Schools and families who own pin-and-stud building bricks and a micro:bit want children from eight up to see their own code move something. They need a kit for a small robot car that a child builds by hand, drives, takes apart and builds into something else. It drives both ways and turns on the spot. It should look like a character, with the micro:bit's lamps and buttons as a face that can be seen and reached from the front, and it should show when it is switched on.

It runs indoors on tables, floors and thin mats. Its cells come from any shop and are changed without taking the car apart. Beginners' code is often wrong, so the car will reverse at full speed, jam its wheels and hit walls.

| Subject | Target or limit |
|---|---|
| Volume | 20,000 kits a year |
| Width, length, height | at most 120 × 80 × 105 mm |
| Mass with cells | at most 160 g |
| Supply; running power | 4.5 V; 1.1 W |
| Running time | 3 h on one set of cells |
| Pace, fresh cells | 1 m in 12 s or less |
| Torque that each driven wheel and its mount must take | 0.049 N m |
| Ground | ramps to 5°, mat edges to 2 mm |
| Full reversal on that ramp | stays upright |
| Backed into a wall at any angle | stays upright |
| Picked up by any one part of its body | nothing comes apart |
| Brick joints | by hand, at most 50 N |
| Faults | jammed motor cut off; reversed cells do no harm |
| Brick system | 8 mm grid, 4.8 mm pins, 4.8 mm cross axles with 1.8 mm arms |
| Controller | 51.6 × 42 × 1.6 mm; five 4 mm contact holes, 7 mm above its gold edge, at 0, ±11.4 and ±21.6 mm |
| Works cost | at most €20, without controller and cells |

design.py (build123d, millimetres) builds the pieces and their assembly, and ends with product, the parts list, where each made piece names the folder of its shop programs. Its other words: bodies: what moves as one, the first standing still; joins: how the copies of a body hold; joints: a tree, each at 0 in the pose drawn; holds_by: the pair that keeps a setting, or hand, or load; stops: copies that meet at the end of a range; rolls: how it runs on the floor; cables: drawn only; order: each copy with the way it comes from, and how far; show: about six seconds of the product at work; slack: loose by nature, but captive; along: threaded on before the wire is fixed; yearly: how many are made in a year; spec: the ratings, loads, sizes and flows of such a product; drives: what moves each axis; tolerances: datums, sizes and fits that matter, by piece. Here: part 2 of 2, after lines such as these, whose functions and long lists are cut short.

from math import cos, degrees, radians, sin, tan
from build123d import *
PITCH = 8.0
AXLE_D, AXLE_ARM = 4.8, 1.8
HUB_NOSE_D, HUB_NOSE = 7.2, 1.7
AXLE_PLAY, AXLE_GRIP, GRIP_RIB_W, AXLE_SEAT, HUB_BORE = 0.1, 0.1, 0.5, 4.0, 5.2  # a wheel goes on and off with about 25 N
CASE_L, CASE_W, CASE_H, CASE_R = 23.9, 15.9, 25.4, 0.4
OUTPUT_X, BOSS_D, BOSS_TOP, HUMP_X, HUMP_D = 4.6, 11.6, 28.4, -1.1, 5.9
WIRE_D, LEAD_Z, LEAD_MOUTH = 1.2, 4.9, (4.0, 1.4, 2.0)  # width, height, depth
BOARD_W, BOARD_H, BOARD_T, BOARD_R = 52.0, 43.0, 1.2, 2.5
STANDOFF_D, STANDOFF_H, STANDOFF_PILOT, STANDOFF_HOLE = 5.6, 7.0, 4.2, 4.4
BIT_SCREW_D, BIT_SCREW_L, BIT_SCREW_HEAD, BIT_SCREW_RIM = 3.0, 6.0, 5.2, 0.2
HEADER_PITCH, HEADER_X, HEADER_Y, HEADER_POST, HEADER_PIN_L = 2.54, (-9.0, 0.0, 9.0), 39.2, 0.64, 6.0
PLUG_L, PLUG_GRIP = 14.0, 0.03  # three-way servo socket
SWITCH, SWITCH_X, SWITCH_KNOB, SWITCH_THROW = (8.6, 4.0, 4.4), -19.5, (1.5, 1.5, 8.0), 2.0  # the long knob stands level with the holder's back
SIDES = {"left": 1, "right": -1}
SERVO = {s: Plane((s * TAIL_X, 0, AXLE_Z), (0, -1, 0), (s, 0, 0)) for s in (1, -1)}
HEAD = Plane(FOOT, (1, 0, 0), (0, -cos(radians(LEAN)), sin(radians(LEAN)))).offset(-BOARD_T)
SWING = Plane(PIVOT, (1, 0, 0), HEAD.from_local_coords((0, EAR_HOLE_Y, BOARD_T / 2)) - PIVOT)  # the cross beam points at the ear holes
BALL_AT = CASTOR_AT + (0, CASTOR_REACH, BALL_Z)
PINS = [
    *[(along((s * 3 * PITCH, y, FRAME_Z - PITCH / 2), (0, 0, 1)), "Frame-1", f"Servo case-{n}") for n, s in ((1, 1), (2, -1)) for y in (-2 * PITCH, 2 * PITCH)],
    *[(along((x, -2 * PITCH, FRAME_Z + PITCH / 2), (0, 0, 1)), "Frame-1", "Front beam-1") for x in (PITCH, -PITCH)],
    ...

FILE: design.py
GREEN, GREY, WHITE, BLACK, PALE = "#a6ce39 plastic", "#a9adb3 plastic", "#f2efe9 plastic", "#17181b plastic", "#ece9df plastic"
CONTROLLER, HOLDER = "BBC micro:bit controller module 3.3 V 30 mA", "battery holder 3 x AAA with solder pins"
BRICK_SERVO = "Geekservo 9 g continuous-rotation brick servo with overload clutch, 4.8 V, 70 rpm, 0.049 N m, 0.1 A running, 0.55 A stalled"
SLIDE_SWITCH = "slide switch SPDT 6 V 2 A"


def moulded(folder, material, finish):
    return {"folder": folder, "material": material, "finish": finish}


def bought(name, material, finish, grams, **more):
    return {"bought": name, "material": material, "finish": finish, "grams": grams, **more}


# Supply rails
#   cells 4.5 V, 3 x AAA, 1.2 A with both motors stalled: holder pins -> fuse F1 -> Q1 against reversed cells -> slide switch SW1 (the hard stop) -> servo rail
#   servo rail 4.5 V, 0.55 A a servo: a resettable fuse for each channel (F2 to F4: holds 0.2 A, trips by 0.42 A, so it may not cut off a jammed servo below about 3.7 V; to be changed before release to trip at a lower current)
#     -> headers J1 to J3, middle pin -> red wire -> servo; brown wire back
#   logic rail 3.3 V, 30 mA: diode D3, which keeps USB power off the servos -> regulator U1 -> standoffs and screws "3V" and "GND" -> controller
#   blue ear lamps, 4 mA each, on the servo rail: lit at switch-on; controller pad 0 switches and dims them through Q2
# Left motor: controller pad 2 -> standoff -> header J3 -> orange wire -> the servo's own driver, whose stop point (1.5 ms) its maker sets
# Right motor: the same from pad 1 through header J2. There are no brakes or encoders; the sensors sit on the controller.
WIRE_COLOURS = ["#e8862a plastic", "#c8281e plastic", "#3a2420 plastic"]  # signal, supply, ground
# The middle wire of each flat lead outside its servo: point, heading, and the way across the lead toward the ground wire
LEAD_WAYS = {
    1: [((13.2, 17.8, 10.2), (0.05, 0, -1), (0.7, 0.7, 0)), ((14.5, 12.5, 5.1), (0.25, -1, 0), (1, 0, -0.1)), ((15.5, 4.5, 5.2), (0, -1, 0), (0.9, 0, -0.4)),
        ((9.6, -1.4, 4.8), (-0.92, -0.15, 0.3), (-0.2, -0.45, -0.85)), ((3.3, -2, 9.3), (-0.66, 0, 0.75), (-0.75, 0, -0.66)), ((-3, -2, 17), (-0.6, 0, 0.8), (-0.8, 0, -0.6)),
        ((-4.4, -1, 23.5), (0.25, 0.3, 0.9), (-0.8, 0.6, 0)), ((1, 2, 28.5), (0.8, 0.4, 0.45), (-0.4, 0.9, 0)), ((11, 8.5, 34), (0.8, 0.5, 0.35), (0, 0.6, -0.8)),
        ((22, 14, 38), (0.95, 0.15, 0.28), (0, 0, -1)), ((29.5, 19.5, 40.5), (0, 1, 0.15), (0, 0, -1)), ((22, 25, 41.3), (-1, 0.1, 0.1), (0, 0, -1)),
        ((11.5, 27.5, 45.5), (-0.6, 0.25, 0.75), (-0.75, 0, -0.6)), ((9, 29.5, 53), (0, 0.05, 1), (-1, 0, 0))],
    -1: [((-15, 20, 17), (-0.1, 0.85, 0.5), (0.6, 0.4, -0.7)), ((-14.5, 23.8, 24.5), (0.15, 0.1, 1), (1, 0, -0.1)), ((-9, 22.8, 32.5), (0.85, -0.3, 0.45), (0.5, 0, -0.85)),
         ((9, 16.5, 33.6), (1, 0.1, 0), (0, 0, -1)), ((21, 16.5, 33.4), (1, 0, 0), (0, 0, -1)),
         ((26.5, 22, 33.6), (0, 1, 0), (0, 0, -1)), ((21, 27.5, 34), (-1, 0, 0.05), (0, 0, -1)), ((4, 29, 41), (-0.65, 0.05, 0.75), (-0.75, 0, -0.65)),
         ((0, 29.5, 53), (0, 0.05, 1), (-1, 0, 0))],
}


def in_plane(plane, point, way):
    at = plane.from_local_coords(point)
    return ["car", list(at), list((plane.from_local_coords(Vector(point) + Vector(way)) - at).normalized())]


def servo_cables(s, header_x):
    """The three wires of a servo's own lead, from its case to the plug."""
    cables = []
    for k, colour in zip((-1, 0, 1), WIRE_COLOURS):
        through = [in_plane(SERVO[s], (x, -k * WIRE_D, LEAD_Z), (-1, 0, 0)) for x in (LEAD_MOUTH[2] - CASE_L / 2, -CASE_L / 2 - 0.5)]
        for point, way, across in LEAD_WAYS[s]:
            way, across = Vector(way).normalized(), Vector(across)
            through.append(["car", list(Vector(point) + (across - way * across.dot(way)).normalized() * k * WIRE_D), list(way)])
        through.append(in_plane(HEAD, (header_x - k * HEADER_PITCH, HEADER_Y, 1.9 - HEADER_PITCH - PLUG_L), (0, 0, 1)))
        cables.append({"d": WIRE_D, "finish": colour, "through": through})
    return cables


def copies(name, *numbers):
    return [f"{name}-{n}" for n in numbers]


def put(names, way=None, travel=20):
    return {"put": names, "from": list(way), "travel": travel} if way is not None else {"put": names}


def pins_between(a, b):
    return [f"Pin-{n}" for n, (_, first, second) in enumerate(PINS, 1) if first.startswith(a) and second.startswith(b)]


def servo_parts(n):
    return [f"Servo case-{n}", f"Servo output-{n}", *copies("Servo screw head", *range(4 * n - 3, 4 * n + 1))]


DRIVES = [(side, n, s) for n, (side, s) in enumerate(SIDES.items(), 1)]
FACE, BACK, UP = HEAD.z_dir, -HEAD.z_dir, HEAD.y_dir
HOLDER_LEGS = ["Holder plus pin-1", "Holder minus pin-1"]
HOLDER_PARTS = ["Cell holder-1", *copies("Holder contact", 1, 2, 3), *copies("Holder spring", 1, 2, 3), *copies("Holder link", 1, 2), *HOLDER_LEGS]
CONTROLLER_PARTS = ["Controller-1", "Controller contacts-1", "Controller lamps-1", "USB socket-1", "Battery socket-1",
                    *[c for name in ("Button body", "Button plate", "Button cap") for c in copies(name, 1, 2)]]
FIVE = range(1, 6)
CELL_LIFT = 4.3  # the lowest cell leaves its clips by this much, and then slides out level

product = {
    "name": "Brick robot car with micro:bit",
    "yearly": 20000,
    "pieces": {
        "Frame": moulded("frame", "ABS", WHITE),
        "Front beam": moulded("front_beam", "ABS", GREEN),
        "Castor": moulded("castor", "acetal (POM)", WHITE),
        "Upright": moulded("upright", "ABS", GREY),
        "Arm": moulded("arm", "ABS", GREEN),
        "Cross beam": moulded("cross_beam", "ABS", GREEN),
        "Swivel": moulded("swivel", "acetal (POM)", BLACK),
        "Pin": moulded("pin", "acetal (POM)", BLACK),
        "Rim": moulded("rim", "ABS", GREY),
        "Tyre": moulded("tyre", "TPE", "black rubber"),
        "Expansion board": {"folder": "expansion_board", "material": "FR4", "finish": "white plastic"},
        "Ball": {"bought": "BALL 16", "finish": "steel"},
        "Servo case": bought(BRICK_SERVO, "ABS", GREEN, 11.1),
        "Servo output": bought(BRICK_SERVO, "acetal (POM)", PALE, 0.4),
        "Servo screw head": bought(BRICK_SERVO, "steel", "nickel", 0.02),
        "Standoff": bought("solder standoff M3 x 7, tin-plated brass", "brass", "tin", 1.0, threads=[{"male": False, "d": 3, "pitch": 0.5, "from": [0, 0, STANDOFF_H], "to": [0, 0, 0.1 - BOARD_T]}]),
        "Board screw": bought("countersunk cross-recess screw M3 x 6, nickel-plated", "steel", "nickel", 0.35, threads=[{"male": True, "d": 3, "pitch": 0.5, "from": [0, 0, -1.3], "to": [0, 0, -BIT_SCREW_L]}]),
        "Header": bought("pin header 1 x 3, 2.54 mm, 3 A", "PA6", BLACK, 0.2),
        "Servo plug": bought("servo lead socket 3-way, 2.54 mm, 3 A", "PA6", BLACK, 0.4),
        "Switch": bought(SLIDE_SWITCH, "steel", "steel", 0.4),
        "Switch knob": bought(SLIDE_SWITCH, "PA6", BLACK, 0.05),
        "Cell holder": bought(HOLDER, "ABS", BLACK, 5.0),
        "Holder contact": bought(HOLDER, "brass", "nickel", 0.15),
        "Holder spring": bought(HOLDER, "spring steel", "nickel", 0.22),
        "Holder link": bought(HOLDER, "steel", "nickel", 0.08),
        "Holder plus pin": bought(HOLDER, "brass", "tin", 0.03),
        "Holder minus pin": bought(HOLDER, "brass", "tin", 0.25),
        "Solder": bought("lead-free solder wire SAC305", "tin", "tin", 0.01),
        "Cell": {"bought": "CELL AAA", "finish": "#7b2f7e paint", "grams": 11.5},
        "Controller": bought(CONTROLLER, "FR4", "#38383c plastic", 6.5),
        "Controller contacts": bought(CONTROLLER, "copper", "gold", 0.2),
        "Controller lamps": bought(CONTROLLER, "PC", "#ff5a4a plastic", 0.05),
        "Button body": bought(CONTROLLER, "PA6", "#7d5a5c plastic", 0.15),
        "Button plate": bought(CONTROLLER, "steel", "steel", 0.08),
        "Button cap": bought(CONTROLLER, "PA6", "#333336 plastic", 0.02),
        "USB socket": bought(CONTROLLER, "steel", "steel", 0.3),
        "Battery socket": bought(CONTROLLER, "PA6", WHITE, 0.25),
    },
    # The head, held between frame and front beam, keeps the swivels from turning. The controller's buttons count as part of the car
    "bodies": {"car": ["Frame-1"], **{f"{side} wheel": [f"{piece}-{n}" for piece in ("Servo output", "Rim", "Tyre")] for side, n, s in DRIVES},
               "ball": ["Ball-1"], "switch": ["Switch knob-1"]},
    "joins": [
        *[[f"Pin-{n}", other, "press" if other == "Expansion board-1" else "snap"] for n, (_, *others) in enumerate(PINS, 1) for other in others],  # the ears sit on the pins' ribs
        *[join for side, n, s in DRIVES for join in (
            [f"Swivel-{n}", f"Arm-{n}", "snap"], [f"Rim-{n}", f"Servo output-{n}", "press"], [f"Tyre-{n}", f"Rim-{n}", "snap"])],  # the tyre is stretched over the rim's band
        *[[part, "Expansion board-1", "solder"] for part in (*copies("Standoff", *FIVE), *copies("Header", 1, 2, 3), *HOLDER_LEGS, *copies("Solder", 1, 2), "Switch-1")],
        ["Cell holder-1", "Expansion board-1", "glue"],  # double-sided tape, drawn without its thickness
        ["Servo plug-1", "Header-3", "press"], ["Servo plug-2", "Header-2", "press"],  # spring contacts grip the posts, and pull off by hand
        ["Ball-1", "Castor-1", "snap"],
        *[[cell, "Cell holder-1", "snap"] for cell in copies("Cell", 1, 2, 3)],
    ],
    "joints": [
        *[{"name": f"{side} wheel", "type": "hinge", "on": "car", "moves": f"{side} wheel", "at": list(SERVO[s].from_local_coords((OUTPUT_X, 0, CASE_H))), "axis": [1, 0, 0]}
          for side, n, s in DRIVES],
        {"name": "ball", "type": "ball", "on": "car", "moves": "ball", "at": list(BALL_AT), "axis": [0, 0, 1], "slack": True},
        {"name": "switch", "type": "slide", "on": "car", "moves": "switch", "at": list(HEAD.from_local_coords((SWITCH_X, HEADER_Y, -SWITCH[2]))), "axis": [1, 0, 0],
         "range": [-SWITCH_THROW, 0], "holds_by": ["Switch-1", "Switch knob-1"]},
    ],
    "stops": [{"joint": "switch", "at": at, "between": ["Switch knob-1", "Switch-1"]} for at in (-SWITCH_THROW, 0)],
    # The servo's catalogue figures at 4.8 V: 70 rpm and 0.049 N m; rated is a third of that
    "drives": [{"joint": f"{side} wheel", "by": servo_parts(n)[:2], "rated": 0.016, "peak": 0.049, "speed": 420, "brake": False} for side, n, s in DRIVES],
    "rolls": {"along": [0, -1, 0], "wheels": [[f"{side} wheel", f"Tyre-{n}"] for side, n, s in DRIVES]},
    "cables": [*servo_cables(1, HEADER_X[2]), *servo_cables(-1, HEADER_X[1])],
    "order": [
        *[{"group": f"wheel {n}", "steps": [put([f"Rim-{n}"]), put([f"Tyre-{n}"], (s, 0, 0))]} for side, n, s in DRIVES],
        {"group": "castor", "steps": [put(["Castor-1"]), put(["Ball-1"], (0, 0, -1))]},
        {"group": "cross beam", "steps": [put(["Cross beam-1"]), put(pins_between("Cross beam", "Swivel"), -SWING.z_dir), put(copies("Swivel", 1, 2), -SWING.z_dir),
                                          put(pins_between("Cross beam", "Expansion board"), SWING.z_dir)]},
        {"group": "head", "steps": [
            put(["Expansion board-1"]), put(copies("Standoff", *FIVE), FACE), put(copies("Header", 1, 2, 3), BACK), put(["Switch-1", "Switch knob-1"], BACK),
            put(HOLDER_PARTS, BACK), put(copies("Solder", 1, 2), FACE), put(CONTROLLER_PARTS, FACE), put(copies("Board screw", *FIVE), FACE), put(["@cross beam"], -SWING.z_dir)]},
        put(["Frame-1"]),
        put(pins_between("Frame", "Servo"), (0, 0, -1)), put(servo_parts(1), (0, 0, -1)), put(servo_parts(2), (0, 0, -1)),
        put(pins_between("Frame", "Front beam"), (0, 0, 1)), put(["Front beam-1"], (0, 0, 1)),
        put(pins_between("Frame", "Castor"), (0, 0, -1)), put(["@castor"], (0, 0, -1), 30),
        *[step for side, n, s in DRIVES for step in (put(pins_between("Frame", f"Upright-{n}"), (s, 0, 0)), put([f"Upright-{n}"], (s, 0, 0)),
                                                     put(pins_between(f"Upright-{n}", "Arm"), (s, 0, 0)))],
        put(["@head"], UP, 70),
        *[put([f"Arm-{n}"], (s, 0, 0)) for side, n, s in DRIVES],
        put(copies("Servo plug", 1, 2), BACK),  # they come on the servos' leads
        *[put([f"@wheel {n}"], (s, 0, 0)) for side, n, s in DRIVES],
        {"put": ["Cell-3"], "path": [list(BACK * CELL_LIFT), [0, 7 * PITCH, 0]]}, put(copies("Cell", 1, 2), BACK),  # the cells are changed in the built car, the lowest first in and last out
    ],
    "show": [{"light": True, "seconds": 0.5}, {"move": {"roll": 150}, "seconds": 1.8}, {"move": {"roll": -40}, "seconds": 2.2}, {"move": {"roll": 0}, "seconds": 0.7}],
    "tolerances": {"Rim": {"features": [{"at": [0, (AXLE_D - AXLE_GRIP) / 2, (AXLE_SEAT - HUB_NOSE) / 2], "size": [-0.06, 0.06]}]}},  # across the crush ribs
    "spec": {"size": [107, None, 95], "grams": 143,
             "volts": 4.5, "watts": 1.1, "run_hours": 3, "loads": [{"joint": f"{side} wheel", "newton_metres": 0.049} for side in SIDES]},
}
